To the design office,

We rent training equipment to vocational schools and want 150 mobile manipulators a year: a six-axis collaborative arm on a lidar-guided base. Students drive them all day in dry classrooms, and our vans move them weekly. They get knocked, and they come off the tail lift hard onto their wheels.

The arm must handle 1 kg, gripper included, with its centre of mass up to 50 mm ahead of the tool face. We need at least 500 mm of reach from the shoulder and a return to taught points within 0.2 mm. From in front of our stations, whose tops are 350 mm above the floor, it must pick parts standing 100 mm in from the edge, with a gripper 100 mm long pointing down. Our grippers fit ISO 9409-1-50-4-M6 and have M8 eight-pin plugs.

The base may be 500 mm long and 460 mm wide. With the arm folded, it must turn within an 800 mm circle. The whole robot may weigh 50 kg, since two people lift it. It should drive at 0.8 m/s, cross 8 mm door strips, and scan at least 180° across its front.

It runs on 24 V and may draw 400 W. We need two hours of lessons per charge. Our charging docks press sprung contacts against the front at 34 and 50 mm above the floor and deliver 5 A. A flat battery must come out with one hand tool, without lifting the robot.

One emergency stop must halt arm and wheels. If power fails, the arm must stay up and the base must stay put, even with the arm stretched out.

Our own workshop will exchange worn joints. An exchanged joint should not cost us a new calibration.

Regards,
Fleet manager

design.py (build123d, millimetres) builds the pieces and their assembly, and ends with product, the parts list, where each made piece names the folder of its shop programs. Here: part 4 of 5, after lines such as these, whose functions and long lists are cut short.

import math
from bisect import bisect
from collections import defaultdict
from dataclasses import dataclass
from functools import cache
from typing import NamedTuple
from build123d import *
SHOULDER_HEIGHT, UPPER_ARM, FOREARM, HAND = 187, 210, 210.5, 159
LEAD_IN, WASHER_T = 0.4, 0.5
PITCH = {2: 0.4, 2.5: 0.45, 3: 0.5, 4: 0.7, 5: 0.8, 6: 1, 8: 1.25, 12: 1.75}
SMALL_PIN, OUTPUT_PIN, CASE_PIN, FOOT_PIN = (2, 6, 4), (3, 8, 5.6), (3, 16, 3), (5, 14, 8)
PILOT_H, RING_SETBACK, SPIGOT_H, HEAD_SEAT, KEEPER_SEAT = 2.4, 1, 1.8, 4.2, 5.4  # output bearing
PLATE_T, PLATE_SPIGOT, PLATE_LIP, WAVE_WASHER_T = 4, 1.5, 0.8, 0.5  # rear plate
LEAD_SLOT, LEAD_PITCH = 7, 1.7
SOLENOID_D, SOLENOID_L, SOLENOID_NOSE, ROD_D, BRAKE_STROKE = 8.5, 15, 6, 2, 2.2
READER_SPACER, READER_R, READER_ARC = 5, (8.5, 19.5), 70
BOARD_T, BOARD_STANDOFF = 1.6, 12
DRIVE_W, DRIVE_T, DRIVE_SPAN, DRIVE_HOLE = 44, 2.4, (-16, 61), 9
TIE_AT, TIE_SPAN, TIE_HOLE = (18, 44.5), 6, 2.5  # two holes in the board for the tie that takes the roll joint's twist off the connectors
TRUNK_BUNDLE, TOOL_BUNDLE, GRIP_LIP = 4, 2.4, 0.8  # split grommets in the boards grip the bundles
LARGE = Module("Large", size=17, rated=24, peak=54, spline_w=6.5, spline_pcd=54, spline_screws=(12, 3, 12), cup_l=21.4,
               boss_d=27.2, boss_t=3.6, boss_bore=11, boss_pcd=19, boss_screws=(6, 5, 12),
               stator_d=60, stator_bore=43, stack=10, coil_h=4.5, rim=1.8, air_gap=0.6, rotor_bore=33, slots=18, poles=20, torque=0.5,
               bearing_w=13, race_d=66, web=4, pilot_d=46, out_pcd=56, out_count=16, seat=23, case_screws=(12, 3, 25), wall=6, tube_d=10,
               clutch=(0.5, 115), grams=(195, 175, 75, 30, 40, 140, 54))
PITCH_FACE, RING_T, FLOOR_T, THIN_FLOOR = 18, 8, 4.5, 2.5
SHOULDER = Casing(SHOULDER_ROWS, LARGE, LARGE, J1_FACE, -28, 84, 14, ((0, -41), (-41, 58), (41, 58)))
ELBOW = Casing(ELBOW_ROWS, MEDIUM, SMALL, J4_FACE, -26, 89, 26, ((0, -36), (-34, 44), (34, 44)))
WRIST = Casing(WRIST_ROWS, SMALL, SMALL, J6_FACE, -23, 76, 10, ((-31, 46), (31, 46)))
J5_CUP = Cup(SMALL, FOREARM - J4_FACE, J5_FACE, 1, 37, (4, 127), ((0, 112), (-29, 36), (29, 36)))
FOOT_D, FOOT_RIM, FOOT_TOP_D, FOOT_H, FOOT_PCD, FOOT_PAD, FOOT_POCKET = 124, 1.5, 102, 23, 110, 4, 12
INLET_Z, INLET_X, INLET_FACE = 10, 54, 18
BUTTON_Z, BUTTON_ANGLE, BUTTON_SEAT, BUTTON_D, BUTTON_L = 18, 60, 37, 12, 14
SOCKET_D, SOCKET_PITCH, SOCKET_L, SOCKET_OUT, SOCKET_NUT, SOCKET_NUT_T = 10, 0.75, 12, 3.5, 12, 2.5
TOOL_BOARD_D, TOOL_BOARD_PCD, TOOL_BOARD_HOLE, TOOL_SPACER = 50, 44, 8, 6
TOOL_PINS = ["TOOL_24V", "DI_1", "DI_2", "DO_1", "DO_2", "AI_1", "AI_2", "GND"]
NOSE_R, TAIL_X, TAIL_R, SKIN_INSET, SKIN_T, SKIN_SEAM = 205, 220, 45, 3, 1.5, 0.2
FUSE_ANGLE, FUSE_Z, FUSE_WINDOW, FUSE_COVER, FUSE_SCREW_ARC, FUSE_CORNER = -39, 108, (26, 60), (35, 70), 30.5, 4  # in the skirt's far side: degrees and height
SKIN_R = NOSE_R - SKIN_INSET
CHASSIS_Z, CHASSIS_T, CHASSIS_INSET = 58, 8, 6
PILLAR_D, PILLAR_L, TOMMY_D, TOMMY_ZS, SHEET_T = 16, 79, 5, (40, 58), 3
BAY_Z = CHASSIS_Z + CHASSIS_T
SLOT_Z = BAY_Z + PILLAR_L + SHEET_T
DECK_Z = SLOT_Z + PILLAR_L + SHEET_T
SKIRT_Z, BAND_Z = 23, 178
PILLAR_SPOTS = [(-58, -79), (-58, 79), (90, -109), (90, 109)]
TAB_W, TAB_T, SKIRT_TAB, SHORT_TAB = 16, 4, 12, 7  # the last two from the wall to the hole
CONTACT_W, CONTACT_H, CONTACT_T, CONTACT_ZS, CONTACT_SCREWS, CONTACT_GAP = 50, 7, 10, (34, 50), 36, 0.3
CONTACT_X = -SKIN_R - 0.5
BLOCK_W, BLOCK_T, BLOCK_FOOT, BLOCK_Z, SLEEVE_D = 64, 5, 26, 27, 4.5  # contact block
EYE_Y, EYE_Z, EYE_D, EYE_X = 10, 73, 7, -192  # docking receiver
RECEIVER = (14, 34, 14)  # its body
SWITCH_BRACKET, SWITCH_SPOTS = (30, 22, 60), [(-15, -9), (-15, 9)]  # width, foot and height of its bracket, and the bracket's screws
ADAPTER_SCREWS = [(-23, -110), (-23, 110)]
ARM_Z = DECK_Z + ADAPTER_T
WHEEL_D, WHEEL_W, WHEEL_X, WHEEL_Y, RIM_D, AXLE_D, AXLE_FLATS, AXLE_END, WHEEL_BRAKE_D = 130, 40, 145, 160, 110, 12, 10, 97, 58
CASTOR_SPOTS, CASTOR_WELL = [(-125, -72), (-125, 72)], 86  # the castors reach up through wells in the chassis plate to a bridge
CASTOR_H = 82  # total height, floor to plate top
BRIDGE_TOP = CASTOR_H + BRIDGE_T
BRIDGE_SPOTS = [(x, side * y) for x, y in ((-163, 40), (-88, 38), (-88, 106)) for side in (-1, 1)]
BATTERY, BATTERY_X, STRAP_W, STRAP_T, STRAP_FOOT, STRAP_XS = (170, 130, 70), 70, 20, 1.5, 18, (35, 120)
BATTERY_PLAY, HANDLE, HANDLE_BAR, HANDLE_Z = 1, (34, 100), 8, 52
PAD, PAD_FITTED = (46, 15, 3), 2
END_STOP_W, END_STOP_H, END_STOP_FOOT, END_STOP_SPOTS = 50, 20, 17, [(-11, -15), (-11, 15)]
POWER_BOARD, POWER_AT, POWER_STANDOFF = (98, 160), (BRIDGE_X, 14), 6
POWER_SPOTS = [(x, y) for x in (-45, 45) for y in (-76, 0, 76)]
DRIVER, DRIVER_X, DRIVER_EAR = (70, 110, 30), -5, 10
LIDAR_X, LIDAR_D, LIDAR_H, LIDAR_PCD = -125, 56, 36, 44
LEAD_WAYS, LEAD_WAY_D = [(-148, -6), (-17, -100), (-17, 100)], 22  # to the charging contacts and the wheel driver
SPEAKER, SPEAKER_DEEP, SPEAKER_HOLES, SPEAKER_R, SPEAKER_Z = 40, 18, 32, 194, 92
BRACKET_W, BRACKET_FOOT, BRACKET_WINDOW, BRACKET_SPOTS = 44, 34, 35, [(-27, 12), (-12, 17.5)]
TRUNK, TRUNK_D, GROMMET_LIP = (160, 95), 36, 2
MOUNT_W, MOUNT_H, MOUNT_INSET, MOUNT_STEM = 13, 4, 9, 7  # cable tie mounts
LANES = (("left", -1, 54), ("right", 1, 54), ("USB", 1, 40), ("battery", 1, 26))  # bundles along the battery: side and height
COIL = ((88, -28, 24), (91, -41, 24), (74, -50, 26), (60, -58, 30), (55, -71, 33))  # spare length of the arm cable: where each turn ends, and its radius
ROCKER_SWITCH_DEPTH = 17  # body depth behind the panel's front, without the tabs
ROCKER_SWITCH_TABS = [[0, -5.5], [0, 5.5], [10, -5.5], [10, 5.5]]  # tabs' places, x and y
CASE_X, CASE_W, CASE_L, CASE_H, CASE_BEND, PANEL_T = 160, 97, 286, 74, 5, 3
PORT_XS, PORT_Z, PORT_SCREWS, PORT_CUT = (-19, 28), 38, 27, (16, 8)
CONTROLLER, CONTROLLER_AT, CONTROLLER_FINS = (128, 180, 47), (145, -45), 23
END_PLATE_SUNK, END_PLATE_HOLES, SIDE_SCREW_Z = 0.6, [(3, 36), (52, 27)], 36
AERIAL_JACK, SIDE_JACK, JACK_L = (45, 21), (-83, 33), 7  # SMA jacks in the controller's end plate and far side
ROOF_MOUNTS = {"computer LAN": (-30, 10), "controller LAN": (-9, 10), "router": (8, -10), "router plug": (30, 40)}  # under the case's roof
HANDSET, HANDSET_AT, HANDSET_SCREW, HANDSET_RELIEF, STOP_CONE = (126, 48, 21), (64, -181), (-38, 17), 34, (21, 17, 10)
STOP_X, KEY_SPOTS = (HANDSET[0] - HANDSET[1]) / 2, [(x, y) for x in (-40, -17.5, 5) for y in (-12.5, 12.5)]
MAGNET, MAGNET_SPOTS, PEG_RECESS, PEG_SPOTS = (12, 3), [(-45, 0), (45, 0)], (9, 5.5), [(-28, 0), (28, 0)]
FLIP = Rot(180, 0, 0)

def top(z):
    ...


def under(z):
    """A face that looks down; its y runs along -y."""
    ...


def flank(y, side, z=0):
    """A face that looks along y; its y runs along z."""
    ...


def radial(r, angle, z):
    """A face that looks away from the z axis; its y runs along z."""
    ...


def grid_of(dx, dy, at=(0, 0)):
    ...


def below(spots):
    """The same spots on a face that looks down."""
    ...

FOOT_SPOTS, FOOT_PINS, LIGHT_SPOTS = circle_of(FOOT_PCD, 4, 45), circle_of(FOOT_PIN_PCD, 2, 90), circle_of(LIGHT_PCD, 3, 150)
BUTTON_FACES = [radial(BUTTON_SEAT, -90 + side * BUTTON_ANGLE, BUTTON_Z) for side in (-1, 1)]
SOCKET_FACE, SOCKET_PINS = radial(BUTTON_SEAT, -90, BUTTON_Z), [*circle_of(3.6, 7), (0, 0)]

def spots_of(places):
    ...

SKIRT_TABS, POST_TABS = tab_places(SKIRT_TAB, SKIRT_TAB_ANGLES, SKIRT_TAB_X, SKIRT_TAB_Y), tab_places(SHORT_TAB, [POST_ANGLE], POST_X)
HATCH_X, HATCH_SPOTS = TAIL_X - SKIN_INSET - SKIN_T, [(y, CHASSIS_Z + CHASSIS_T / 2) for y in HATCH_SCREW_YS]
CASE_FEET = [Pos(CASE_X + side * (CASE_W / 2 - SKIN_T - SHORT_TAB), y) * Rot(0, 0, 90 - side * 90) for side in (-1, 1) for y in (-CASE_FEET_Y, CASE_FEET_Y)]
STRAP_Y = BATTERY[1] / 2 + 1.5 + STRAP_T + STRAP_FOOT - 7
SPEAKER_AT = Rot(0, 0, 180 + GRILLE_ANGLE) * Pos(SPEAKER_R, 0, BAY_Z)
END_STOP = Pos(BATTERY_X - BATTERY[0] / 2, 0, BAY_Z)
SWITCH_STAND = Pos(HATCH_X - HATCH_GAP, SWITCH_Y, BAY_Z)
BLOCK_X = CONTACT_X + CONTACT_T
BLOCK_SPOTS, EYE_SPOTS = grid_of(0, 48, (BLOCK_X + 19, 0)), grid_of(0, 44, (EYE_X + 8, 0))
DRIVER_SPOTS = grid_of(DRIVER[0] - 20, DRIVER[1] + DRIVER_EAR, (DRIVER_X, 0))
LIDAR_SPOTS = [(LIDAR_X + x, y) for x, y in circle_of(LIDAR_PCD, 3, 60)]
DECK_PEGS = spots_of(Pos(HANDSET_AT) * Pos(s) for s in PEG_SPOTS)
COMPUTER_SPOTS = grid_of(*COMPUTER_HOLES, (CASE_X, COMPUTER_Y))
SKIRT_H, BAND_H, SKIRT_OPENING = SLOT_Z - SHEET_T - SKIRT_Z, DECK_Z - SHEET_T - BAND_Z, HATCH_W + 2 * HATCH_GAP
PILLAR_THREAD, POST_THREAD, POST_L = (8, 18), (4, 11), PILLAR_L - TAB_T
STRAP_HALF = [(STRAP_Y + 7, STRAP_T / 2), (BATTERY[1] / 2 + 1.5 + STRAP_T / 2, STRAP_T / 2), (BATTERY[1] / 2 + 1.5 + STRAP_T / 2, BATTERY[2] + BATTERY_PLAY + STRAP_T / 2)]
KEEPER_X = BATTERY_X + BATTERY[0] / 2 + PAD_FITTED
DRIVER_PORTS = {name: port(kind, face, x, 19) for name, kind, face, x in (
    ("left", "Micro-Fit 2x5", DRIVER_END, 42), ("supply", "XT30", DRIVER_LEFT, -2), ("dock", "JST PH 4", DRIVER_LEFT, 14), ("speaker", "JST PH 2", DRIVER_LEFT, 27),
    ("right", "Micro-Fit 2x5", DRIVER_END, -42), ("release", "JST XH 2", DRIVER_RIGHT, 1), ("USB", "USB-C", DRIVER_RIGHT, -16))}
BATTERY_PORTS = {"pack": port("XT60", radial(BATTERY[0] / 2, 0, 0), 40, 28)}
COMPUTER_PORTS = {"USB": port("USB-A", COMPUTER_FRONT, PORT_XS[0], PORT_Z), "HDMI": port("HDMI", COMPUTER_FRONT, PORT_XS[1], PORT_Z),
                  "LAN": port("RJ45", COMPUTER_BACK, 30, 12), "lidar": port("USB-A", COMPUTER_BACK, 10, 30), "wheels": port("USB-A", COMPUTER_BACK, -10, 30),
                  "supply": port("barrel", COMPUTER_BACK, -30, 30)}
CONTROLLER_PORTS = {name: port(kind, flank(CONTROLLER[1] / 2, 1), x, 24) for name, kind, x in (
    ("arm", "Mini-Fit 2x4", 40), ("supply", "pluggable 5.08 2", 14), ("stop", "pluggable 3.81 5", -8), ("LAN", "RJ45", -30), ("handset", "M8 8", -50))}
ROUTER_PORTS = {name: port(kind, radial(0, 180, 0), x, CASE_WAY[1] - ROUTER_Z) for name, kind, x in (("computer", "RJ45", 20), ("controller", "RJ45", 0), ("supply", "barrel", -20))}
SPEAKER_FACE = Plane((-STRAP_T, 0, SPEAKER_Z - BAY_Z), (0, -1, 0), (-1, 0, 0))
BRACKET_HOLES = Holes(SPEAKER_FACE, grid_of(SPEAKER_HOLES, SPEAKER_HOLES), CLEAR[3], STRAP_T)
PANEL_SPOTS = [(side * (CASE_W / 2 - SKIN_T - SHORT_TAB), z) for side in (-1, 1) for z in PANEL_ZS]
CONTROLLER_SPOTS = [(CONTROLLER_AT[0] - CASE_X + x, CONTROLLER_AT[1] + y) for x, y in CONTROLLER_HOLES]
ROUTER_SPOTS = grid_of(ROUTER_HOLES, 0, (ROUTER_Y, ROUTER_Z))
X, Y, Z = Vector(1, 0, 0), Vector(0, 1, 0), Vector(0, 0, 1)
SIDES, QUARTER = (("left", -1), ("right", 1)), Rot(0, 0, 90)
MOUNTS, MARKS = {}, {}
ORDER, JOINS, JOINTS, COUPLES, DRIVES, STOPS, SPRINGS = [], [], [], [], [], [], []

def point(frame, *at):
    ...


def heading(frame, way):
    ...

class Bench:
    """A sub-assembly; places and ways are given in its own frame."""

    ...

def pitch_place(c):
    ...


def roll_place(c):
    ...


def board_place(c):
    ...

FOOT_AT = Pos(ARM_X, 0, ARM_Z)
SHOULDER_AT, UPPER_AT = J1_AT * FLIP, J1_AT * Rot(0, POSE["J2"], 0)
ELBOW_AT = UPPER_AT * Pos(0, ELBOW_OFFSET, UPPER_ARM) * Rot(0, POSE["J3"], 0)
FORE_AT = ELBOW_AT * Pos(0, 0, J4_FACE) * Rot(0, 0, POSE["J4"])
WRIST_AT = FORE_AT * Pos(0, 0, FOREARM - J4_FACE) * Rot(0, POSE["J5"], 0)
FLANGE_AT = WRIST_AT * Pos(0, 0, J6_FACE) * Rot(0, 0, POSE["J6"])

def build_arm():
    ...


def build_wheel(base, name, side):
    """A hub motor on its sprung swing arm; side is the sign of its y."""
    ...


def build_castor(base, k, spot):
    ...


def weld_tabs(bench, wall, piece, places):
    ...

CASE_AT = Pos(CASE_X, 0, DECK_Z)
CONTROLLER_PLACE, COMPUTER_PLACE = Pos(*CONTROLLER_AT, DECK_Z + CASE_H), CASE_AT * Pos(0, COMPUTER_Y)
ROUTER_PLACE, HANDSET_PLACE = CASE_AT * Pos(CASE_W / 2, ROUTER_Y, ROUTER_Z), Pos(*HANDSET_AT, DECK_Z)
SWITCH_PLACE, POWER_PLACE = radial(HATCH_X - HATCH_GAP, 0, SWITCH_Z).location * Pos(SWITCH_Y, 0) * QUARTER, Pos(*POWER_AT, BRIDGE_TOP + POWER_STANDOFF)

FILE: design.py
BATTERY_PLACE, DRIVER_PLACE = Pos(BATTERY_X, 0, BAY_Z), Pos(DRIVER_X, 0, CHASSIS_Z) * Rot(0, 180, 0)


def build_deck():
    case = Bench("computer case")
    cover = case.fit("Case cover", CASE_AT)
    weld_tabs(case, cover, "Case tab", [Pos(0, 0, DECK_Z + TAB_T) * foot * FLIP for foot in CASE_FEET])
    ends = {side: Plane(CASE_AT * flank(side * CASE_L / 2, side).location) for side in (-1, 1)}
    weld_tabs(case, cover, "Case tab", [end.location * Pos(x, z, -TAB_T) * Rot(0, 0, 180 * (x < 0)) for end in ends.values() for x, z in PANEL_SPOTS])
    case.fit("Case grommet", Pos(*TRUNK, DECK_Z + CASE_H - SKIN_T), snap=cover)
    case.mount("handset", CASE_AT * radial(CASE_W / 2, 0, 16).location * Pos(40, 0) * QUARTER, cover)
    for name, spot in ROOF_MOUNTS.items():
        case.mount(name, CASE_AT * Pos(*spot, CASE_H - SKIN_T) * FLIP, cover)
    case.fit("Router", ROUTER_PLACE, X)
    case.screw("Button screw M3x8", Plane((CASE_X + CASE_W / 2 - SKIN_T, 0, DECK_Z), (0, 1, 0), (-1, 0, 0)), below(ROUTER_SPOTS))
    case.by_way_of(-30 * X, -60 * Z)
    jacks = [CONTROLLER_PLACE * face.location * Pos(at)
             for face, at in ((flank(END_PLATE_SUNK - CONTROLLER[1] / 2, -1), AERIAL_JACK), (radial(CONTROLLER[0] / 2, 0, 0), SIDE_JACK))]
    case.put([case.copy("Arm controller", CONTROLLER_PLACE), *(case.copy("Aerial jack", at) for at in jacks), case.copy("Controller aerial", jacks[0])])
    case.screw("Button screw M4x8", Plane(CASE_AT * under(CASE_H - SKIN_T).location), below(CONTROLLER_SPOTS), travel=90)
    case.mark("cover")

    panel = Bench("port panel", ends[-1].location)
    panel.fit("Port panel")
    for piece, x in zip(("USB socket", "HDMI socket"), PORT_XS):
        panel.fit(piece, Pos(x, PORT_Z), -Z)
        panel.screw("Button screw M3x8", top(PANEL_T), grid_of(PORT_SCREWS, 0, (x, PORT_Z)))

    deck = Bench("deck")
    plate = deck.fit("Deck", Pos(0, 0, DECK_Z - SHEET_T))
    deck.fit("Trunk grommet", Pos(*TRUNK, DECK_Z - SHEET_T), snap=plate)
    deck.dowel(FOOT_PIN, Plane(FOOT_AT), FOOT_PINS, deck.fit("Adapter plate", Pos(0, 0, DECK_Z)))
    deck.screw("Sunk screw M5x20", top(ARM_Z), ADAPTER_SCREWS)
    deck.screw("Nut M5", under(DECK_Z - SHEET_T), ADAPTER_SCREWS)
    deck.screw("Screw M5x12", top(DECK_Z), DECK_PEGS)
    deck.screw("Nut M5", under(DECK_Z - SHEET_T), below(DECK_PEGS))
    deck.fit("Computer", COMPUTER_PLACE)
    deck.screw("Button screw M3x8", under(DECK_Z - SHEET_T), below(COMPUTER_SPOTS))
    deck.put(panel.done())
    deck.put(case.done())
    deck.by_way_of(25 * Y, 100 * Z)
    deck.screw("Button screw M4x8", under(DECK_Z - SHEET_T), below(spots_of(CASE_FEET)))
    deck.screw("Button screw M4x8", ends[-1].offset(PANEL_T), PANEL_SPOTS)
    return deck.done(), ends[1]


def build_robot():
    """Returns the wheels that run on the floor."""
    arm = build_arm()
    base = Bench("robot")
    chassis = base.fit("Chassis plate", Pos(0, 0, CHASSIS_Z))
    base.screw("Pillar", top(BAY_Z), PILLAR_SPOTS, travel=100)
    base.screw("Screw M8x20", under(CHASSIS_Z), PILLAR_SPOTS, travel=100)
    for name, k, side, z in (("left", 0, -1, TOMMY_ZS[1]), ("right", 1, 1, TOMMY_ZS[1]), ("battery", 1, 1, TOMMY_ZS[0])):
        at = Pos(*PILLAR_SPOTS[k], BAY_Z) * flank(-side * PILLAR_D / 2, -side, z).location * QUARTER
        MOUNTS[f"{name} front"] = base.fit("Push-in tie mount", at, -side * Y, 40, press=f"Pillar-{k + 1}"), at
    for spot in LEAD_WAYS:
        base.fit("Lead bush", Pos(*spot, CHASSIS_Z), snap=chassis)
    base.screw("Bridge spacer", top(BAY_Z), BRIDGE_SPOTS, travel=100)
    bridge = base.fit("Castor bridge", Pos(0, 0, CASTOR_H))
    base.screw("Button screw M5x30", top(BRIDGE_TOP), BRIDGE_SPOTS, travel=100)
    wheels = [build_wheel(base, *side) for side in SIDES] + [build_castor(base, k, spot) for k, spot in enumerate(CASTOR_SPOTS, 1)]
    base.fit("Battery stop", END_STOP)
    base.screw("Button screw M4x8", Plane(END_STOP).offset(STRAP_T), END_STOP_SPOTS, travel=100)
    stand = base.fit("Switch bracket", SWITCH_STAND)
    base.screw("Button screw M4x8", Plane(SWITCH_STAND).offset(STRAP_T), SWITCH_SPOTS, travel=100)
    switch, _ = base.put([base.copy("Main switch", SWITCH_PLACE), base.copy("Main switch rocker", SWITCH_PLACE)], X)
    JOINS.append([switch, stand, "snap"])
    for place, x in zip(("middle", "rear"), STRAP_XS):
        hoop = Bench(f"{place} strap", Pos(x, 0, BAY_Z))
        strap = hoop.fit("Battery strap", QUARTER)
        for name, side, z in LANES:
            hoop.mount(f"{name} {place}", flank(side * (STRAP_HALF[1][0] + STRAP_T / 2), side, z).location * QUARTER, strap)
        base.put(hoop.done())
        base.screw("Button screw M4x8", top(BAY_Z + STRAP_T), grid_of(0, 2 * STRAP_Y, (x, 0)), travel=100)
    for name, side in SIDES:
        base.mount(f"{name} motor", Pos(WHEEL_X - 52, side * 63, CHASSIS_Z) * FLIP * QUARTER, chassis)
    base.screw("Standoff M3x6", Plane(POWER_PLACE).offset(-POWER_STANDOFF), POWER_SPOTS, travel=100)
    base.fit("Power board", POWER_PLACE)
    base.screw("Screw M3x6", Plane(POWER_PLACE).offset(BOARD_T), POWER_SPOTS, travel=100)
    base.fit("Wheel driver", DRIVER_PLACE, -Z)
    base.screw("Button screw M4x8", under(CHASSIS_Z - 2), DRIVER_SPOTS, travel=100)
    receiver = base.fit("Dock receiver", Pos(EYE_X, 0, BAY_Z))
    base.screw("Screw M3x6", top(BAY_Z + 2), EYE_SPOTS, travel=100)
    base.mount("charging", Pos(EYE_X + RECEIVER[0] / 2, 9, BAY_Z + RECEIVER[2]), receiver)
    base.mount("nose", Pos(-138, -80, BRIDGE_TOP) * QUARTER, bridge)
    speaker = Bench("loudspeaker", SPEAKER_AT)
    speaker.fit("Speaker bracket")
    speaker.fit("Speaker", SPEAKER_FACE.location, -X)
    speaker.screw("Button screw M3x8", SPEAKER_FACE.offset(2), BRACKET_HOLES.spots, travel=50)
    speaker.screw("Nut M3", Plane(SPEAKER_FACE.location * FLIP).offset(STRAP_T), BRACKET_HOLES.spots)
    base.put(speaker.done())
    base.screw("Screw M3x6", Plane(SPEAKER_AT).offset(STRAP_T), BRACKET_SPOTS, travel=100)
    base.mark("bay")

    skirt = Bench("skirt")
    wall = skirt.fit("Skirt", Pos(0, 0, SKIRT_Z))
    weld_tabs(skirt, wall, "Skirt tab", [Pos(0, 0, SKIRT_Z + SKIRT_H - TAB_T) * tab for tab in SKIRT_TABS])
    cover_screws = [radial(SKIN_R, 180 + FUSE_ANGLE + side * FUSE_SCREW_ARC / 2, FUSE_Z) for side in (-1, 1)]
    for face in cover_screws:
        skirt.fit("Weld nut M4", face.offset(-SKIN_T - 0.05).location * FLIP, -face.z_dir, weld=wall)
    base.put(skirt.done(), travel=140)
    base.fit("Fuse cover", Rot(0, 0, 180 + FUSE_ANGLE) * Pos(0, 0, FUSE_Z), radial(SKIN_R, 180 + FUSE_ANGLE, 0).z_dir)
    for face in cover_screws:
        base.screw("Button screw M4x8", face.offset(SKIN_T), [(0, 0)])
    floor = Bench("slot floor")
    plate = floor.fit("Slot floor", Pos(0, 0, SLOT_Z - SHEET_T))
    floor.fit("Trunk grommet", Pos(*TRUNK, SLOT_Z - SHEET_T), snap=plate)
    floor.fit("Lidar", Pos(LIDAR_X, 0, SLOT_Z))
    floor.screw("Button screw M3x8", under(SLOT_Z - SHEET_T), below(LIDAR_SPOTS))
    for k, x in enumerate((-10, 110), 1):
        floor.mount(f"lidar {k}", Pos(x, 0.4 * x + 30, SLOT_Z) * Rot(0, 0, -68), plate)
    floor.screw("Slot post", top(SLOT_Z), spots_of(POST_TABS))
    floor.screw("Button screw M4x12", under(SLOT_Z - SHEET_T), below(spots_of(POST_TABS)))
    base.put(floor.done())
    base.screw("Button screw M4x8", top(SLOT_Z), spots_of(SKIRT_TABS), travel=100)
    base.screw("Stud M8x30", top(SLOT_Z + 13.5), PILLAR_SPOTS, travel=100)
    base.screw("Pillar", top(SLOT_Z), PILLAR_SPOTS, travel=100)

    dock = Bench("charging contacts")
    dock.fit("Contact block", Pos(BLOCK_X, 0, CHASSIS_Z))
    for z in CONTACT_ZS:
        dock.fit("Charging contact", radial(CONTACT_X, 0, z).location, -X)
        for piece, x in (("Contact sleeve", BLOCK_X), ("Washer M3", BLOCK_X + BLOCK_T), ("Screw M3x10", BLOCK_X + BLOCK_T + WASHER_T)):
            dock.screw(piece, radial(x, 0, z), grid_of(CONTACT_SCREWS, 0), travel=40)
        dock.mark(f"contact {z}")
    base.put(dock.done())
    base.by_way_of(6 * X, -80 * Z)
    base.screw("Button screw M4x8", under(CHASSIS_Z - 4), BLOCK_SPOTS, travel=80)

    band = Bench("band")
    weld_tabs(band, band.fit("Band", Pos(0, 0, BAND_Z)), "Band tab", [Pos(0, 0, SLOT_Z + POST_L) * tab for tab in POST_TABS])
    base.put(band.done())
    deck, case_end = build_deck()
    base.put(deck)
    base.screw("Button screw M4x12", top(DECK_Z), spots_of(POST_TABS))
    base.screw("Screw M8x30", top(ARM_Z), PILLAR_SPOTS)
    base.by_way_of(35 * Z, -60 * X, 120 * Z)
    base.fit("End panel", case_end.location)
    base.by_way_of(10 * Y, 160 * Z)
    base.screw("Button screw M4x8", case_end.offset(PANEL_T), PANEL_SPOTS)
    base.put(arm, travel=150)
    for spot in FOOT_SPOTS:
        base.screw("Screw M6x12", Plane(FOOT_AT).offset(FOOT_PAD), [spot])
        base.by_way_of(30 * Z, 0.3 * Vector(spot), 45 * Z)
    for k, (x, y, _) in enumerate(COIL, 1):
        base.mount(f"turn {k}", Pos(x, y, ARM_Z) * QUARTER, "Adapter plate-1")
    base.mount("plate", Pos(92, 50, ARM_Z), "Adapter plate-1")
    base.mark("arm")
    handset, stop = Bench("handset", HANDSET_PLACE), Pos(STOP_X, 0, HANDSET[2] + STOP_CONE[2])
    keys = [handset.copy("Handset key", Pos(*spot, HANDSET[2])) for spot in KEY_SPOTS]
    case, *_ = handset.put([handset.copy("Handset"), *keys, handset.copy("Stop collar", stop), handset.copy("Stop button", stop * Pos(0, 0, 6))])
    for spot in MAGNET_SPOTS:
        handset.fit("Handset magnet", Pos(spot), -Z, 30, glue=case, magnet="Deck-1")
    base.put(handset.done())

    base.fit("Battery", BATTERY_PLACE, X, 260)
    base.mark("battery")
    hatch = Bench("hatch")
    lid_sheet = hatch.fit("Hatch", radial(HATCH_X, 0, SKIRT_Z).location)
    keeper = hatch.fit("Battery keeper", Pos(KEEPER_X, 0, BAY_Z + BATTERY_PLAY), -X, weld=lid_sheet)
    hatch.fit("Battery pad", radial(-KEEPER_X, 180, BAY_Z + END_STOP_H - PAD[1] / 2).location, -X, glue=keeper)
    base.put(hatch.done(), X)
    base.screw("Button screw M4x8", radial(HATCH_X + SKIN_T, 0, 0), HATCH_SPOTS)
    ORDER.extend(base.steps)
    return wheels


# ================================================================ Wiring
# Rails. BAT: 24 V pack with its own protection, fused 20 A on the power board, through both poles of the main switch, which share the
# current over equal wires. From it ARM_24V (10 A fuse) feeds the arm controller, WHEEL_24V (7.5 A fuse, stop relays, soft start) the wheel driver,
# and AUX (3 A fuse) the stop circuit and the converter that gives +12V to computer and router.
# CHARGE: nose contacts, behind a 7.5 A fuse and a 30 A diode that keeps them dead off the dock.
# Arm. The controller switches 24 V, 8 A into the grey arm cable; supply and CAN loop through the three drive boards, fused 6.3 A from the shoulder on
# and 1 A to the tool board. Each drive board has the bridge, the encoder input and the fused brake output of its shell's two modules. The tool board
# reads both buttons and serves the tool socket. The ring light hangs on the controller's lamp output, which is limited to 0.5 A.
# Base. The wheel driver runs both hub motors, the docking receiver and the speaker; it and the lidar hang on the computer's USB.
# Stop. The handset's two channels cut the arm's supply in the controller. Each of its two stop outputs drops a wheel relay and takes the current from the
# wheels' spring-applied brakes; it reads both relays back before a reset.
FREE_LENGTHS = {  # between the ends and holds of each harness, in the order of its runs
    "J2 motor": [35], "J2 encoder": [50], "J2 brake": [36], "J1 motor": [90], "J1 encoder": [95], "J1 brake": [45], "J3 motor": [35],
    "J3 encoder": [50], "J3 brake": [31], "J4 motor": [70], "J4 encoder": [80], "J4 brake": [33], "J5 motor": [36], "J5 encoder": [50],
    "J5 brake": [26], "J6 motor": [55], "J6 encoder": [75], "J6 brake": [34], "Arm cable": [23, 23, 175, 165, 178, 190, 208, 150, 140, 22, 220, 36],
    "Upper arm": [16, 17, 130, 195, 120, 16, 17], "Forearm": [23, 23, 210, 105, 16, 17], "Tool": [26, 125, 19], "Tool socket": [24],
    "Ring light": [55], "Button 1": [25], "Button 2": [25], "Battery": [120, 90, 100, 110], "Charging": [30, 33, 105, 70],
    "Left loom": [165, 35, 105, 115, 95, 21, 100, 90, 120, 155, 125, 29, 29], "Deck loom": [42, 65, 85, 100, 110, 155, 20, 100, 90, 165, 125, 125, 85, 90],
    "Left wheel": [95, 65], "Right wheel": [95, 65], "Wheel driver USB": [135, 90, 215], "Lidar": [95, 135, 150], "Computer LAN": [160, 140],
    "Controller LAN": [120, 150], "Router supply": [65, 60, 22], "Panel USB": [42], "Panel HDMI": [36], "Handset cord": [268, 150],
}
PHASES, ENCODER = ("U", "V", "W"), ("+3V3", "GND", "SCK", "MISO", "{}_CS_MOTOR", "{}_CS_OUTPUT")
LAMPS = ("LAMP_24V", "RED", "GREEN", "BLUE")
COLOURS = ("red", "black", "yellow", "green", "blue", "white", "brown", "grey")
BAY_AT, DECK_AT = Pos(0, 0, BAY_Z), Pos(0, 0, DECK_Z)
LIGHT_PAIR, ROUTER_PAIR = (20, 22, 6), (190, 72, 62)  # plug pairs under the open foot and inside the case's open end


def harness(name, after, ends, runs, holds={}, **contents):
    """Each stretch of its runs gets the next of its free lengths."""
    lengths, laid = iter(FREE_LENGTHS.get(name, ())), []
    for run in runs:
        run = run if isinstance(run, dict) else {"via": run}
        *way, last = run["via"]
        laid.append(run | {"via": [item for stop in way for item in ([stop, next(lengths, 0)] if isinstance(stop, str) else [stop])] + [last]})
    return {"name": name, "after": after, "ends": ends, "holds": holds, "runs": laid, **contents}


def lead(name, after, a, b, way, holds={}, cover=None, **contents):
    """A harness without branches, from end a to end b."""
    return harness(name, after, {"a": a, "b": b}, [{"via": ["a", *way, "b"], **({"cover": cover} if cover else {})}], holds, **contents)


def led(frame, *points):
    return [point(frame, *at) for at in points]


def header(board, ref, **more):
    return {"board": board, "ref": ref, **more}


def outlet(copy, by, frame, at=(0, 0, 0), out=Z, row=X, **more):
    return {"on": copy, "by": by, "at": point(frame, *at), "out": heading(frame, out), "row": heading(frame, row), **more}


def inline(by, mates, frame, at, out, row, **more):
    """One half of a plug pair that hangs in its wires."""
    return {"by": by, "mates": mates, "at": point(frame, *at), "out": heading(frame, out), "row": heading(frame, row), **more}


def plugged(unit, name, **more):
    place, ports = {"Wheel driver": (DRIVER_PLACE, DRIVER_PORTS), "Battery": (BATTERY_PLACE, BATTERY_PORTS), "Computer": (COMPUTER_PLACE, COMPUTER_PORTS),
                    "Arm controller": (CONTROLLER_PLACE, CONTROLLER_PORTS), "Router": (ROUTER_PLACE, ROUTER_PORTS)}[unit]
    return outlet(f"{unit}-1", ports[name][0], place * ports[name][1], **more)


def hold(frame, at, along, **more):
    return {"at": point(frame, *at), "along": heading(frame, along), **more}


def mounted(name, d):
    mount, place = MOUNTS[name]
    return hold(place, (0, 0, MOUNT_H + d / 2), Y, tie=mount)


def wires(nets, size, amps, a="a", b="b", colours=COLOURS, first=1):
    """Pin to like pin."""
    return [[net, f"{a}.{pin}", f"{b}.{pin}", f"{size} {colour}", amps] for pin, (net, colour) in enumerate(zip(nets, colours), first)]


def ready_made(kind, d, amps):
    return [{"kind": kind, "d": d, "from": "a", "to": "b", "amps": amps}]


def roll_rear(c):
    """Where the middle of the roll module's rear plate lies in the drive board's frame: y and z."""
    return point(board_place(c).inverse() * roll_place(c), 0, 0, c.roll.plate_z + PLATE_T)[1:]


def module_leads(k, name, c, frame, axes):
    """Motor, encoders and brake of a shell's two modules, to its drive board."""
    board, (v, h) = frame * board_place(c), roll_rear(c)
    x, brake, far = c.pitch.rear_pcd / 2, c.pitch.brake_spot[1], -c.roll.rear_pcd / 2
    pitch_ways = ([(x + 1, 2, -5), (max(x, 30), 14, 1), (30, 20, 4)], [(-4, 26, -6), (-20, 29, -7), (-28, 24, -3)], [(12, brake - 2, -6), (10, brake - 3, 1)])
    roll_ways = ([(far - 1, v - 10, h + 1), (-28, 43, -15), (-30, 36, -3)], [(-5, v - 12, h - 14), (-22, v - 12, h - 8), (-26, 56, -12), (-27, 54.5, -1)],
                 [(-13, v - 5, h - c.roll.brake_spot[1] + 3), (-14, 70, 2)])
    for n, axis, role, m, place, refs, ways in ((2 * k - 1, axes[0], "PITCH", c.pitch, pitch_place(c), ("J5", "J6", "J7"), pitch_ways),
                                                (2 * k, axes[1], "ROLL", c.roll, roll_place(c), ("J8", "J9", "J10"), roll_ways)):
        plate = frame * place * Pos(0, 0, m.plate_z + PLATE_T)
        windings = next(drive["by"][0] for drive in DRIVES if drive["joint"] == axis).replace("stator", "windings")
        reader = ((0, READER_R[1], READER_SPACER + BOARD_T / 2), Y) if role == "PITCH" else ((0, READER_R[1] - 4, READER_SPACER + BOARD_T), Z)
        ends = (outlet(windings, "lead", plate, (m.rear_pcd / 2, 0, 0), Z, Y, pitch=LEAD_PITCH), outlet(f"Encoder reader-{n}", "lead", plate, *reader, pitch=0.9),
                outlet(f"Brake solenoid-{n}", "lead", plate * Pos(m.brake_spot), (SOLENOID_D / 2, 0, 4), X, Y, pitch=1))
        contents = (wires([f"{role}_{phase}" for phase in PHASES], "AWG22 silicone" if m is LARGE else "AWG24 silicone", 8 * m.torque + 0.5, colours=COLOURS[2:]),
                    wires([net.format(role) for net in ENCODER], "AWG30 silicone", 0.03), wires([f"{role}_FUSED", f"{role}_BRAKE"], "AWG30 silicone", 0.1))
        for what, end, ref, way, content in zip(("motor", "encoder", "brake"), ends, refs, ways, contents):
            yield lead(f"{axis} {what}", MARKS[name], end, header(f"Drive board-{k}", ref, keyed="label with the axis"), led(board, *way), wires=content)


def pitch_branch(key, k, c, frame):
    """Supply and CAN come out of a pitch module's tube, through the board's grommet, and part to their connectors: ends, hold and runs."""
    board = frame * board_place(c)
    return ({f"{key} supply": header(f"Drive board-{k}", "J1", by="screw", out=heading(board, X)), f"{key} CAN": header(f"Drive board-{k}", "J2", fitted_in_place=True)},
            {key: hold(board, (0, 0, DRIVE_T / 2), Z, by=f"Drive board grommet-{k}")},
            [[key, *led(board, (-3, 2, 7)), f"{key} supply"], [key, *led(board, (-3, -3, 7)), f"{key} CAN"]])


def roll_branch(key, k, c, frame, bundle):
    """The same behind the tie that holds a roll module's bundle under the board."""
    board = frame * board_place(c)
    return ({f"{key} supply": header(f"Drive board-{k}", "J3", by="screw"), f"{key} CAN": header(f"Drive board-{k}", "J4", fitted_in_place=True)},
            {key: hold(board, (*TIE_AT, -bundle / 2), X, tie=f"Drive board-{k}")},
            [[key, *led(board, (28, 40, 1)), f"{key} supply"], [key, *led(board, (29, 49, 0)), f"{key} CAN"]])


def through_roll(c, frame):
    """From the tie round to the roll module's tube, and through it."""
    v, h = roll_rear(c)
    return (led(frame * board_place(c), (6, TIE_AT[1] - 1, -5), (0, TIE_AT[1] - 1, h / 2 - 3), (0, v - 12, h))
            + led(frame * roll_place(c), (0, 0, 20), (0, 0, -PILOT_H)))


def through_pitch(c, frame):
    return led(frame * pitch_place(c), (0, 0, 20), (0, 0, -PILOT_H))


def trunk(name, after, a, b, way, holds, plus, amps):
    """Supply and the twisted CAN pair from one board to the next, in fine-stranded torsion wire under a loose braid."""
    return harness(name, after, a[0] | b[0], [*a[2], {"via": ["a", *way, "b"], "cover": "braid"}, *b[2]], a[1] | b[1] | holds,
                   wires=wires([plus, "GND"], "AWG20 flex", amps, "a supply", "b supply") + wires(["CANH", "CANL"], "AWG28 flex", 0.05, "a CAN", "b CAN", COLOURS[2:]))


def arm_cable():
    """From the controller through the gland to the ring light's lead and the shoulder's board; its spare length stands in loops between foot and case."""
    ends, holds, runs = roll_branch("b", 1, SHOULDER, SHOULDER_AT, TRUNK_BUNDLE)
    way, start = [], Vector(point(FOOT_AT, INLET_X + 16, 0, INLET_Z))
    for turn, (x, y, r) in enumerate(COIL, 1):
        end = Vector(x, y, ARM_Z + MOUNT_H + 3.5)
        way += [point(Pos(start + (end - start) * k / 8 + r * Z) * Rot(0, -45 * k, 0), 0, 0, -r) for k in range(1, 8)] + [f"turn {turn}"]
        start = end
    way += [*led(DECK_AT, (75, -66, 28), (81, -44, 41), (84, -5, 41)), "plate", *led(DECK_AT, (98, 98, 58))]  # the end is tucked back through the loops
    holds |= {name: mounted(name, 7) | {"after": MARKS["arm"]} for name in way if isinstance(name, str)}
    inside = wires(["+24V", "GND"], "1.0 mm2 PTFE flex", 8, "jacket", "b supply")
    inside += [[net, f"jacket.{pin + 2}", f"b CAN.{pin}", f"AWG28 flex {COLOURS[pin + 1]}", 0.05] for pin, net in enumerate(("CANH", "CANL"), 1)]
    inside += [[net, f"jacket.{pin + 4}", f"light.{pin}", f"AWG28 flex {COLOURS[pin + 3]}", 0.1] for pin, net in enumerate(LAMPS, 1)]
    cores = [[net, str(pin), str(pin), size.split()[-1] + " 1.0 mm2" * (pin < 3), amps] for pin, (net, _, _, size, amps) in enumerate(inside, 1)]
    ends |= {"controller": plugged("Arm controller", "arm", after=MARKS["arm"]),
             "light": inline("PicoBlade 4", "Ring light.b", FOOT_AT, LIGHT_PAIR, -Y, X, fitted_in_place=True),
             "jacket": {"by": "strip", **hold(FOOT_AT, (INLET_X - 12, 0, INLET_Z), -X)}}
    holds |= {"gland": hold(FOOT_AT, (INLET_X + 10, 0, INLET_Z), X, by="Cable gland-1")}
    runs += [["gland", *way, "controller"], ["gland", "jacket"],
             {"via": ["b", *through_roll(SHOULDER, SHOULDER_AT), *led(FOOT_AT, (0, 0, 20), (14, 0, 6)), "jacket"], "cover": "braid"},
             ["jacket", *led(FOOT_AT, (26, 7, 8)), "light"]]
    # A hybrid cable, 2 x 1.0 + 6 x 0.14, named by its signal cores
    return harness("Arm cable", MARKS["foot"], ends, runs, holds, wires=inside,
                   cables=[{"kind": "8x0.14 grey cable", "d": 6.8, "from": "controller", "to": "jacket", "cores": cores}])


def arm_harnesses():
    yield from module_leads(1, "shoulder", SHOULDER, SHOULDER_AT, ("J2", "J1"))
    yield from module_leads(2, "elbow", ELBOW, ELBOW_AT, ("J3", "J4"))
    yield from module_leads(3, "wrist", WRIST, WRIST_AT, ("J5", "J6"))
    yield lead("Ring light", MARKS["light"], header("Ring light board-1", "J1"), inline("PicoBlade 4", "Arm cable.light", FOOT_AT, LIGHT_PAIR, Y, X),
               led(FOOT_AT, (-3, 38, 23), (0, 38, 17), (4, 37, 8), (16, 32, 6)), wires=wires(LAMPS, "AWG28 silicone", 0.1, colours=COLOURS[4:]))
    yield arm_cable()
    yield trunk("Upper arm", MARKS["upper arm"], pitch_branch("a", 1, SHOULDER, SHOULDER_AT), pitch_branch("b", 2, ELBOW, ELBOW_AT),
                [*through_pitch(SHOULDER, SHOULDER_AT), *led(UPPER_AT, (0, -54, 12)), "J2", *led(UPPER_AT, (0, -46, 80), (0, -8, 113), (0, 36, 138)), "J3",
                 *led(UPPER_AT, (0, 42, UPPER_ARM - 12)), *through_pitch(ELBOW, ELBOW_AT)[::-1]],
                {axis: mounted(axis, TRUNK_BUNDLE) for axis in ("J2", "J3")}, "LINK_24V", 5)
    yield trunk("Forearm", MARKS["forearm"], roll_branch("a", 2, ELBOW, ELBOW_AT, TRUNK_BUNDLE), pitch_branch("b", 3, WRIST, WRIST_AT),
                [*through_roll(ELBOW, ELBOW_AT), *led(FORE_AT, (0, 8, 14), (0, 30, 17), (0, 43, 32)), "J5", *led(FORE_AT, (0, 47, J5_CUP.z - 10)),
                 *through_pitch(WRIST, WRIST_AT)[::-1]], {"J5": mounted("J5", TRUNK_BUNDLE)}, "+24V>LINK_24V", 3.5)
    tool = FLANGE_AT * Pos(0, 0, THIN_FLOOR + TOOL_SPACER)
    ends, holds, (_, tail) = roll_branch("tie", 3, WRIST, WRIST_AT, TOOL_BUNDLE)
    yield lead("Tool", MARKS["flange"], ends["tie CAN"], header("Tool board-1", "J1"), [tail[1], "tie", *through_roll(WRIST, WRIST_AT), "grommet", *led(tool, (0, 4, 7))],
               holds | {"grommet": hold(tool, (0, 0, BOARD_T / 2), Z, by="Tool board grommet-1")}, "braid",
               wires=wires(["CANH", "CANL"], "AWG28 flex", 0.05, colours=COLOURS[2:]) + wires(["FLANGE_24V>+24V", "GND"], "AWG28 flex", 0.7, first=3))
    pins = {str(k): point(FLANGE_AT * SOCKET_FACE.location, x, y, -SOCKET_L) for k, (x, y) in enumerate(SOCKET_PINS, 1)}
    yield lead("Tool socket", MARKS["flange"], outlet("Tool socket-1", "lead", FLANGE_AT * SOCKET_FACE.location, (0, 0, -SOCKET_L), -Z, pins=pins),
               header("Tool board-1", "J2", fitted_in_place=True), led(tool, (0, -18, 13), (0, -12, 15)), wires=wires(TOOL_PINS, "AWG28 silicone", 0.5))
    for k, (face, side) in enumerate(zip(BUTTON_FACES, (-1, 1)), 1):
        yield lead(f"Button {k}", MARKS["flange"], outlet(f"Button body-{k}", "solder", FLANGE_AT * face.location, (0, 0, -BUTTON_L - 3), -Z, pitch=5),
                   header("Tool board-1", f"J{k + 2}"), led(tool, (11 * side, -5, 12), (12 * side, 4, 15)), wires=wires([f"KEY_{k}", "GND"], "AWG30 silicone", 0.01))


def lane(name, d):
    """A bundle's tie mounts along the battery: on the pillar ahead of it, and on each strap."""
    return {place: mounted(f"{name} {place}", d) for place in ("front", "middle", "rear") if f"{name} {place}" in MOUNTS}

def base_harnesses():
    power, bay, (x, y), (nose_way, left_way, right_way) = "Power board-1", MARKS["bay"], TRUNK, LEAD_WAYS
    yield lead("Battery", bay, plugged("Battery", "pack", after=MARKS["battery"]), header(power, "J1", keyed="pins on the board"),
               [*led(BAY_AT, (192, 56, 27), (174, 75, 26)), "rear", "middle", *led(BAY_AT, (-14, 73, 32)), "front", *led(BAY_AT, (-92, 58, 55), (-122, 43, 71))],
               lane("battery", 9.2), wires=wires(["GND", "BAT"], "AWG12 silicone", 18, colours=("black", "red")))
    rings = {net: outlet(MARKS[f"contact {z}"], "ring M3", Pos(BLOCK_X + BLOCK_T + WASHER_T, -CONTACT_SCREWS / 2, z), out=Y) for net, z in zip(("GND", "CHARGE"), CONTACT_ZS)}
    yield harness("Charging", bay, rings | {"board": header(power, "J3")},
                  [["GND", "fork"], ["CHARGE", "fork"],
                   ["fork", *led(BAY_AT, (-152, 4, -23), (*nose_way, -6), (-156, -6, 12), (-176, -5, 20)), "nose", *led(BAY_AT, (-182, 27, 34), (-170, 28, 55)), "board"]],
                  {"fork": hold(BAY_AT, (-168, 14, -28), X), "nose": mounted("charging", 4)},
                  wires=[["GND", "board.1", "GND.1", "AWG18 silicone black", 5], ["CHARGE", "board.2", "CHARGE.1", "AWG18 silicone red", 5]])
    spades = SWITCH_PLACE * Pos(0, 0, -ROCKER_SWITCH_DEPTH - 1)
    tabs = {str(k): point(spades, *spot, 0) for k, spot in enumerate(ROCKER_SWITCH_TABS, 1)}
    poles = [[net, f"mains.{pin}", f"switch.{tab}", f"AWG16 silicone {colour}", 9]
             for pin, net, colour, pair in ((1, "FUSED", "red", (1, 2)), (2, "+24V", "brown", (3, 4))) for tab in pair]
    ends = {"mains": header(power, "J2", keyed="sockets on the board"), "wheels": header(power, "J5"),
            "driver": plugged("Wheel driver", "supply"), "voice": plugged("Wheel driver", "speaker"),
            "switch": outlet("Main switch-1", "spade 6.3", spades, (ROCKER_SWITCH_TABS[-1][0] / 2, 0, 0), -Z, Y, pins=tabs), "dock": plugged("Wheel driver", "dock"),
            "speaker": outlet("Speaker-1", "lead", SPEAKER_AT * SPEAKER_FACE.location, (0, 0, SPEAKER_DEEP), pitch=2),
            "eyes": outlet("Dock receiver-1", "lead", Pos(EYE_X + 8, -12, BAY_Z + RECEIVER[2]), pitch=1.3)}
    yield harness("Left loom", bay, ends,
                  [["mains", *led(BAY_AT, (-120, 46, 73), (-112, -30, 70)), "fork"], ["wheels", *led(BAY_AT, (-96, -52, 62)), "fork"],
                   ["speaker", *led(BAY_AT, (-96, -76, 44)), "front"], ["eyes", *led(BAY_AT, (-183, -28, 34), (-172, -72, 27)), "nose", *led(BAY_AT, (-98, -74, 40)), "front"],
                   {"via": ["fork", "front", *led(BAY_AT, (-16, -76, 56)), "middle", "rear"], "cover": "braid"},
                   ["rear", *led(BAY_AT, (140, -88, 62), (148, -116, 56), (158, -88, 41)), "switch"],
                   ["front", *led(BAY_AT, (-34, -68, 52), (-17, -92, 28), (-13, left_way[1], -4), (-5, -88, -25)), "driver"],
                   ["front", *led(BAY_AT, (-38, -68, 48), (-24, -90, 26), (-21, left_way[1] + 2, -4)), "driver fork"], ["driver fork", "voice"], ["driver fork", "dock"]],
                  lane("left", 9.2) | {"nose": mounted("nose", 2.4), "fork": hold(BAY_AT, (-78, -59, 60), 3 * X - Y), "driver fork": hold(BAY_AT, (-25, -84, -25), Y)},
                  wires=poles + wires(["GND", "WHEEL_24V"], "AWG16 silicone", 7, "wheels", "driver", ("black", "red"))
                  + wires(["VOICE+", "VOICE-"], "AWG26", 0.4, "speaker", "voice", COLOURS[4:])
                  + wires(["DOCK_5V", "DOCK_0V", "EYE_LEFT", "EYE_RIGHT"], "AWG26", 0.02, "eyes", "dock"))
    ends = {"arm": header(power, "J4"), "relays": header(power, "J6"), "12 V 1": header(power, "J7"), "12 V 2": header(power, "J8"), "brakes": header(power, "J9"),
            "controller": plugged("Arm controller", "supply"), "stop": plugged("Arm controller", "stop"), "computer": plugged("Computer", "supply"),
            "router": inline("JST SM 2", "Router supply.b", DECK_AT, ROUTER_PAIR, Y, X, after="@deck"),
            "release": plugged("Wheel driver", "release", keyed="the only lead that reaches it")}
    yield harness("Deck loom", bay, ends,
                  [["arm", *led(BAY_AT, (-85, 48, 66)), "fork"], ["relays", *led(BAY_AT, (-86, 35, 66)), "fork"], ["brakes", *led(BAY_AT, (-88, 18, 66)), "fork"],
                   ["12 V 1", *led(BAY_AT, (-120, 14, 60), (-92, 34, 68)), "fork"], ["12 V 2", *led(BAY_AT, (-128, 14, 61), (-92, 34, 68)), "fork"],
                   ["front", *led(BAY_AT, (-36, 70, 52), (-18, 92, 28), (-13, right_way[1] - 3, -4), (-5, 78, -25)), "release"],
                   {"via": ["fork", "front", *led(BAY_AT, (-16, 75, 56)), "middle", "rear", *led(BAY_AT, (140, y, 56)), [x, y + 6, SLOT_Z], [x, y + 6, DECK_Z - 10], "case"],
                    "cover": "braid"},
                   ["case", *led(DECK_AT, (x - 8, y, 74), (140, 75, 97)), "controller"], ["case", *led(DECK_AT, (x - 2, y + 4, 74), (154, 78, 98)), "stop"],
                   ["case", *led(DECK_AT, (175, 100, 38), (189, 80, 32)), "computer"],
                   ["case", *led(DECK_AT, (172, 110, 46), (188, 102, 61)), "router"]],
                  lane("right", 8.4) | {"fork": hold(BAY_AT, (-76, 60, 63), 2 * X + Y - Z), "case": hold(DECK_AT, (x, y + 6, 14), Z)},
                  wires=wires(["GND", "ARM_24V"], "AWG16 silicone", 8.5, "arm", "controller", ("black", "red"))
                  + wires(["AUX", "AUX", "FEEDBACK", "STOP_1", "STOP_2"], "AWG24", 0.7, "relays", "stop", COLOURS[2:])
                  + wires(["STOP_1", "RELEASE"], "AWG24", 0.6, "brakes", "release", COLOURS[5:])
                  + wires(["+12V", "GND"], "AWG22", 1.3, "12 V 1", "computer") + wires(["+12V", "GND"], "AWG22", 0.4, "12 V 2", "router"))
    for k, (name, side) in enumerate(SIDES, 1):
        yield lead(f"{name.capitalize()} wheel", bay, outlet(f"Hub motor stator-{k}", "lead", Pos(WHEEL_X, side * AXLE_END, WHEEL_D / 2), out=-side * Y, pitch=1),
                   plugged("Wheel driver", name),
                   [*led(BAY_AT, (WHEEL_X, side * 75, -10), (WHEEL_X - 14, side * 61, -24)), "chassis"],
                   {"chassis": mounted(f"{name} motor", 5.8)}, "sleeve",
                   wires=wires([f"{name} {phase}" for phase in PHASES], "AWG20 silicone", 4.5, colours=COLOURS[2:])
                   + wires([f"{name} {net}" for net in ("5V", "0V", "A", "B", "Z", "brake+", "brake-")], "AWG28 silicone", 0.3, first=4))


def deck_harnesses():
    (x, y), usb, patch = TRUNK, ready_made("USB cable", 3.5, 0.5), ready_made("Cat6", 3.8, 0.1)
    yield lead("Wheel driver USB", MARKS["bay"], plugged("Wheel driver", "USB"), plugged("Computer", "wheels", after="@deck"),
               [*led(BAY_AT, (-20, LEAD_WAYS[2][1] + 3, -4), (-4, 90, 32)), "middle", "rear", *led(BAY_AT, (156, 82, 50), (x + 8, y - 4, PILLAR_L)),
                *led(DECK_AT, (x + 8, y - 4, 0), (169, 80, 25))], lane("USB", 3.6), cables=usb)
    yield lead("Lidar", "Pillar-5", outlet("Lidar-1", "lead", Pos(LIDAR_X + LIDAR_D / 2, 0, SLOT_Z + 4), out=X, row=Y), plugged("Computer", "lidar", after="@deck"),
               ["front", "rear", *led(DECK_AT, (x - 8, y - 4, -40), (x - 8, y - 4, 0), (151, 80, 25))], {"front": mounted("lidar 1", 3.6), "rear": mounted("lidar 2", 3.6)},
               cables=usb)
    # The router's three leads are plugged and tied while the cover lies open on the bench; their other ends are reached through the case's open end
    yield lead("Computer LAN", MARKS["cover"], plugged("Router", "computer"), plugged("Computer", "LAN", after="@deck"),
               [*led(DECK_AT, (145, -95, 56), (130, -60, 60)), "roof", *led(DECK_AT, (130, 60, 62), (130, 84, 36))], {"roof": mounted("computer LAN", 4)}, cables=patch)
    yield lead("Controller LAN", MARKS["cover"], plugged("Router", "controller"), plugged("Arm controller", "LAN"),
               [*led(DECK_AT, (158, -72, 56), (150, -40, 60)), "roof", *led(DECK_AT, (156, 50, 54), (168, 78, 52), (x + 9, y - 1, 74), (174, 85, 94))],
               {"roof": mounted("controller LAN", 4)}, cables=patch)
    yield lead("Router supply", MARKS["cover"], plugged("Router", "supply"), inline("JST SM 2", "Deck loom.router", DECK_AT, ROUTER_PAIR, -Y, X),
               [*led(DECK_AT, (168, -45, 60)), "roof", "end"], {"roof": mounted("router", 3.2), "end": mounted("router plug", 3.2)},
               wires=wires(["+12V", "GND"], "AWG22", 0.4))
    for name, at, kind in zip(("USB", "HDMI"), PORT_XS, (usb, ready_made("HDMI cable", 4.5, 0.1))):
        yield lead(f"Panel {name}", "@port panel", outlet(f"{name} socket-1", "lead", CASE_AT, (at, 22 - CASE_L / 2, PORT_Z), Y), plugged("Computer", name), [], cables=kind)
    yield lead("Handset cord", "@handset", outlet("Handset-1", "lead", HANDSET_PLACE, (HANDSET[0] / 2 + HANDSET_RELIEF, 0, HANDSET[2] / 2), X, Y), plugged("Arm controller", "handset"),
               [*led(DECK_AT, (192, -180, 10), (218, -168, 12), (229, -140, 10), (227, -30, 10)), "case", *led(DECK_AT, (214, 92, 40), (208, 106, 80), (197, 92, 97))],
               {"case": mounted("handset", 5.2)}, cables=ready_made("8x0.14 black cable", 5, 0.2))


def harnesses():
    return [*arm_harnesses(), *base_harnesses(), *deck_harnesses()]


# ================================================================ Parts list
ALUMINIUM, CASTING, STEEL, SHEET, ALLOY = "aluminium 6061-T6", "aluminium A356", "mild steel S235", "steel DC01", "alloy steel 42CrMo4"
PANEL, GALVANISED = "aluminium 5052-H32", "galvanised steel DX51D"
WHITE, BLACK = "#f1f0ec paint", "#17181a paint"


def thread(d, start, end, male=False, pitch=None):
    return {"male": male, "d": d, "pitch": pitch or PITCH[d], "from": list(start), "to": list(end)}


def tapped(*patterns):
    return [thread(h.d, point(at, 0, 0, 0), point(at, 0, 0, -h.depth), pitch=h.pitch) for h in patterns if h.kind in ("tap", "blind") for at in h.places()]


def axial(d, z0, z1, male=False, pitch=None):
    return [thread(d, (0, 0, z0), (0, 0, z1), male, pitch)]
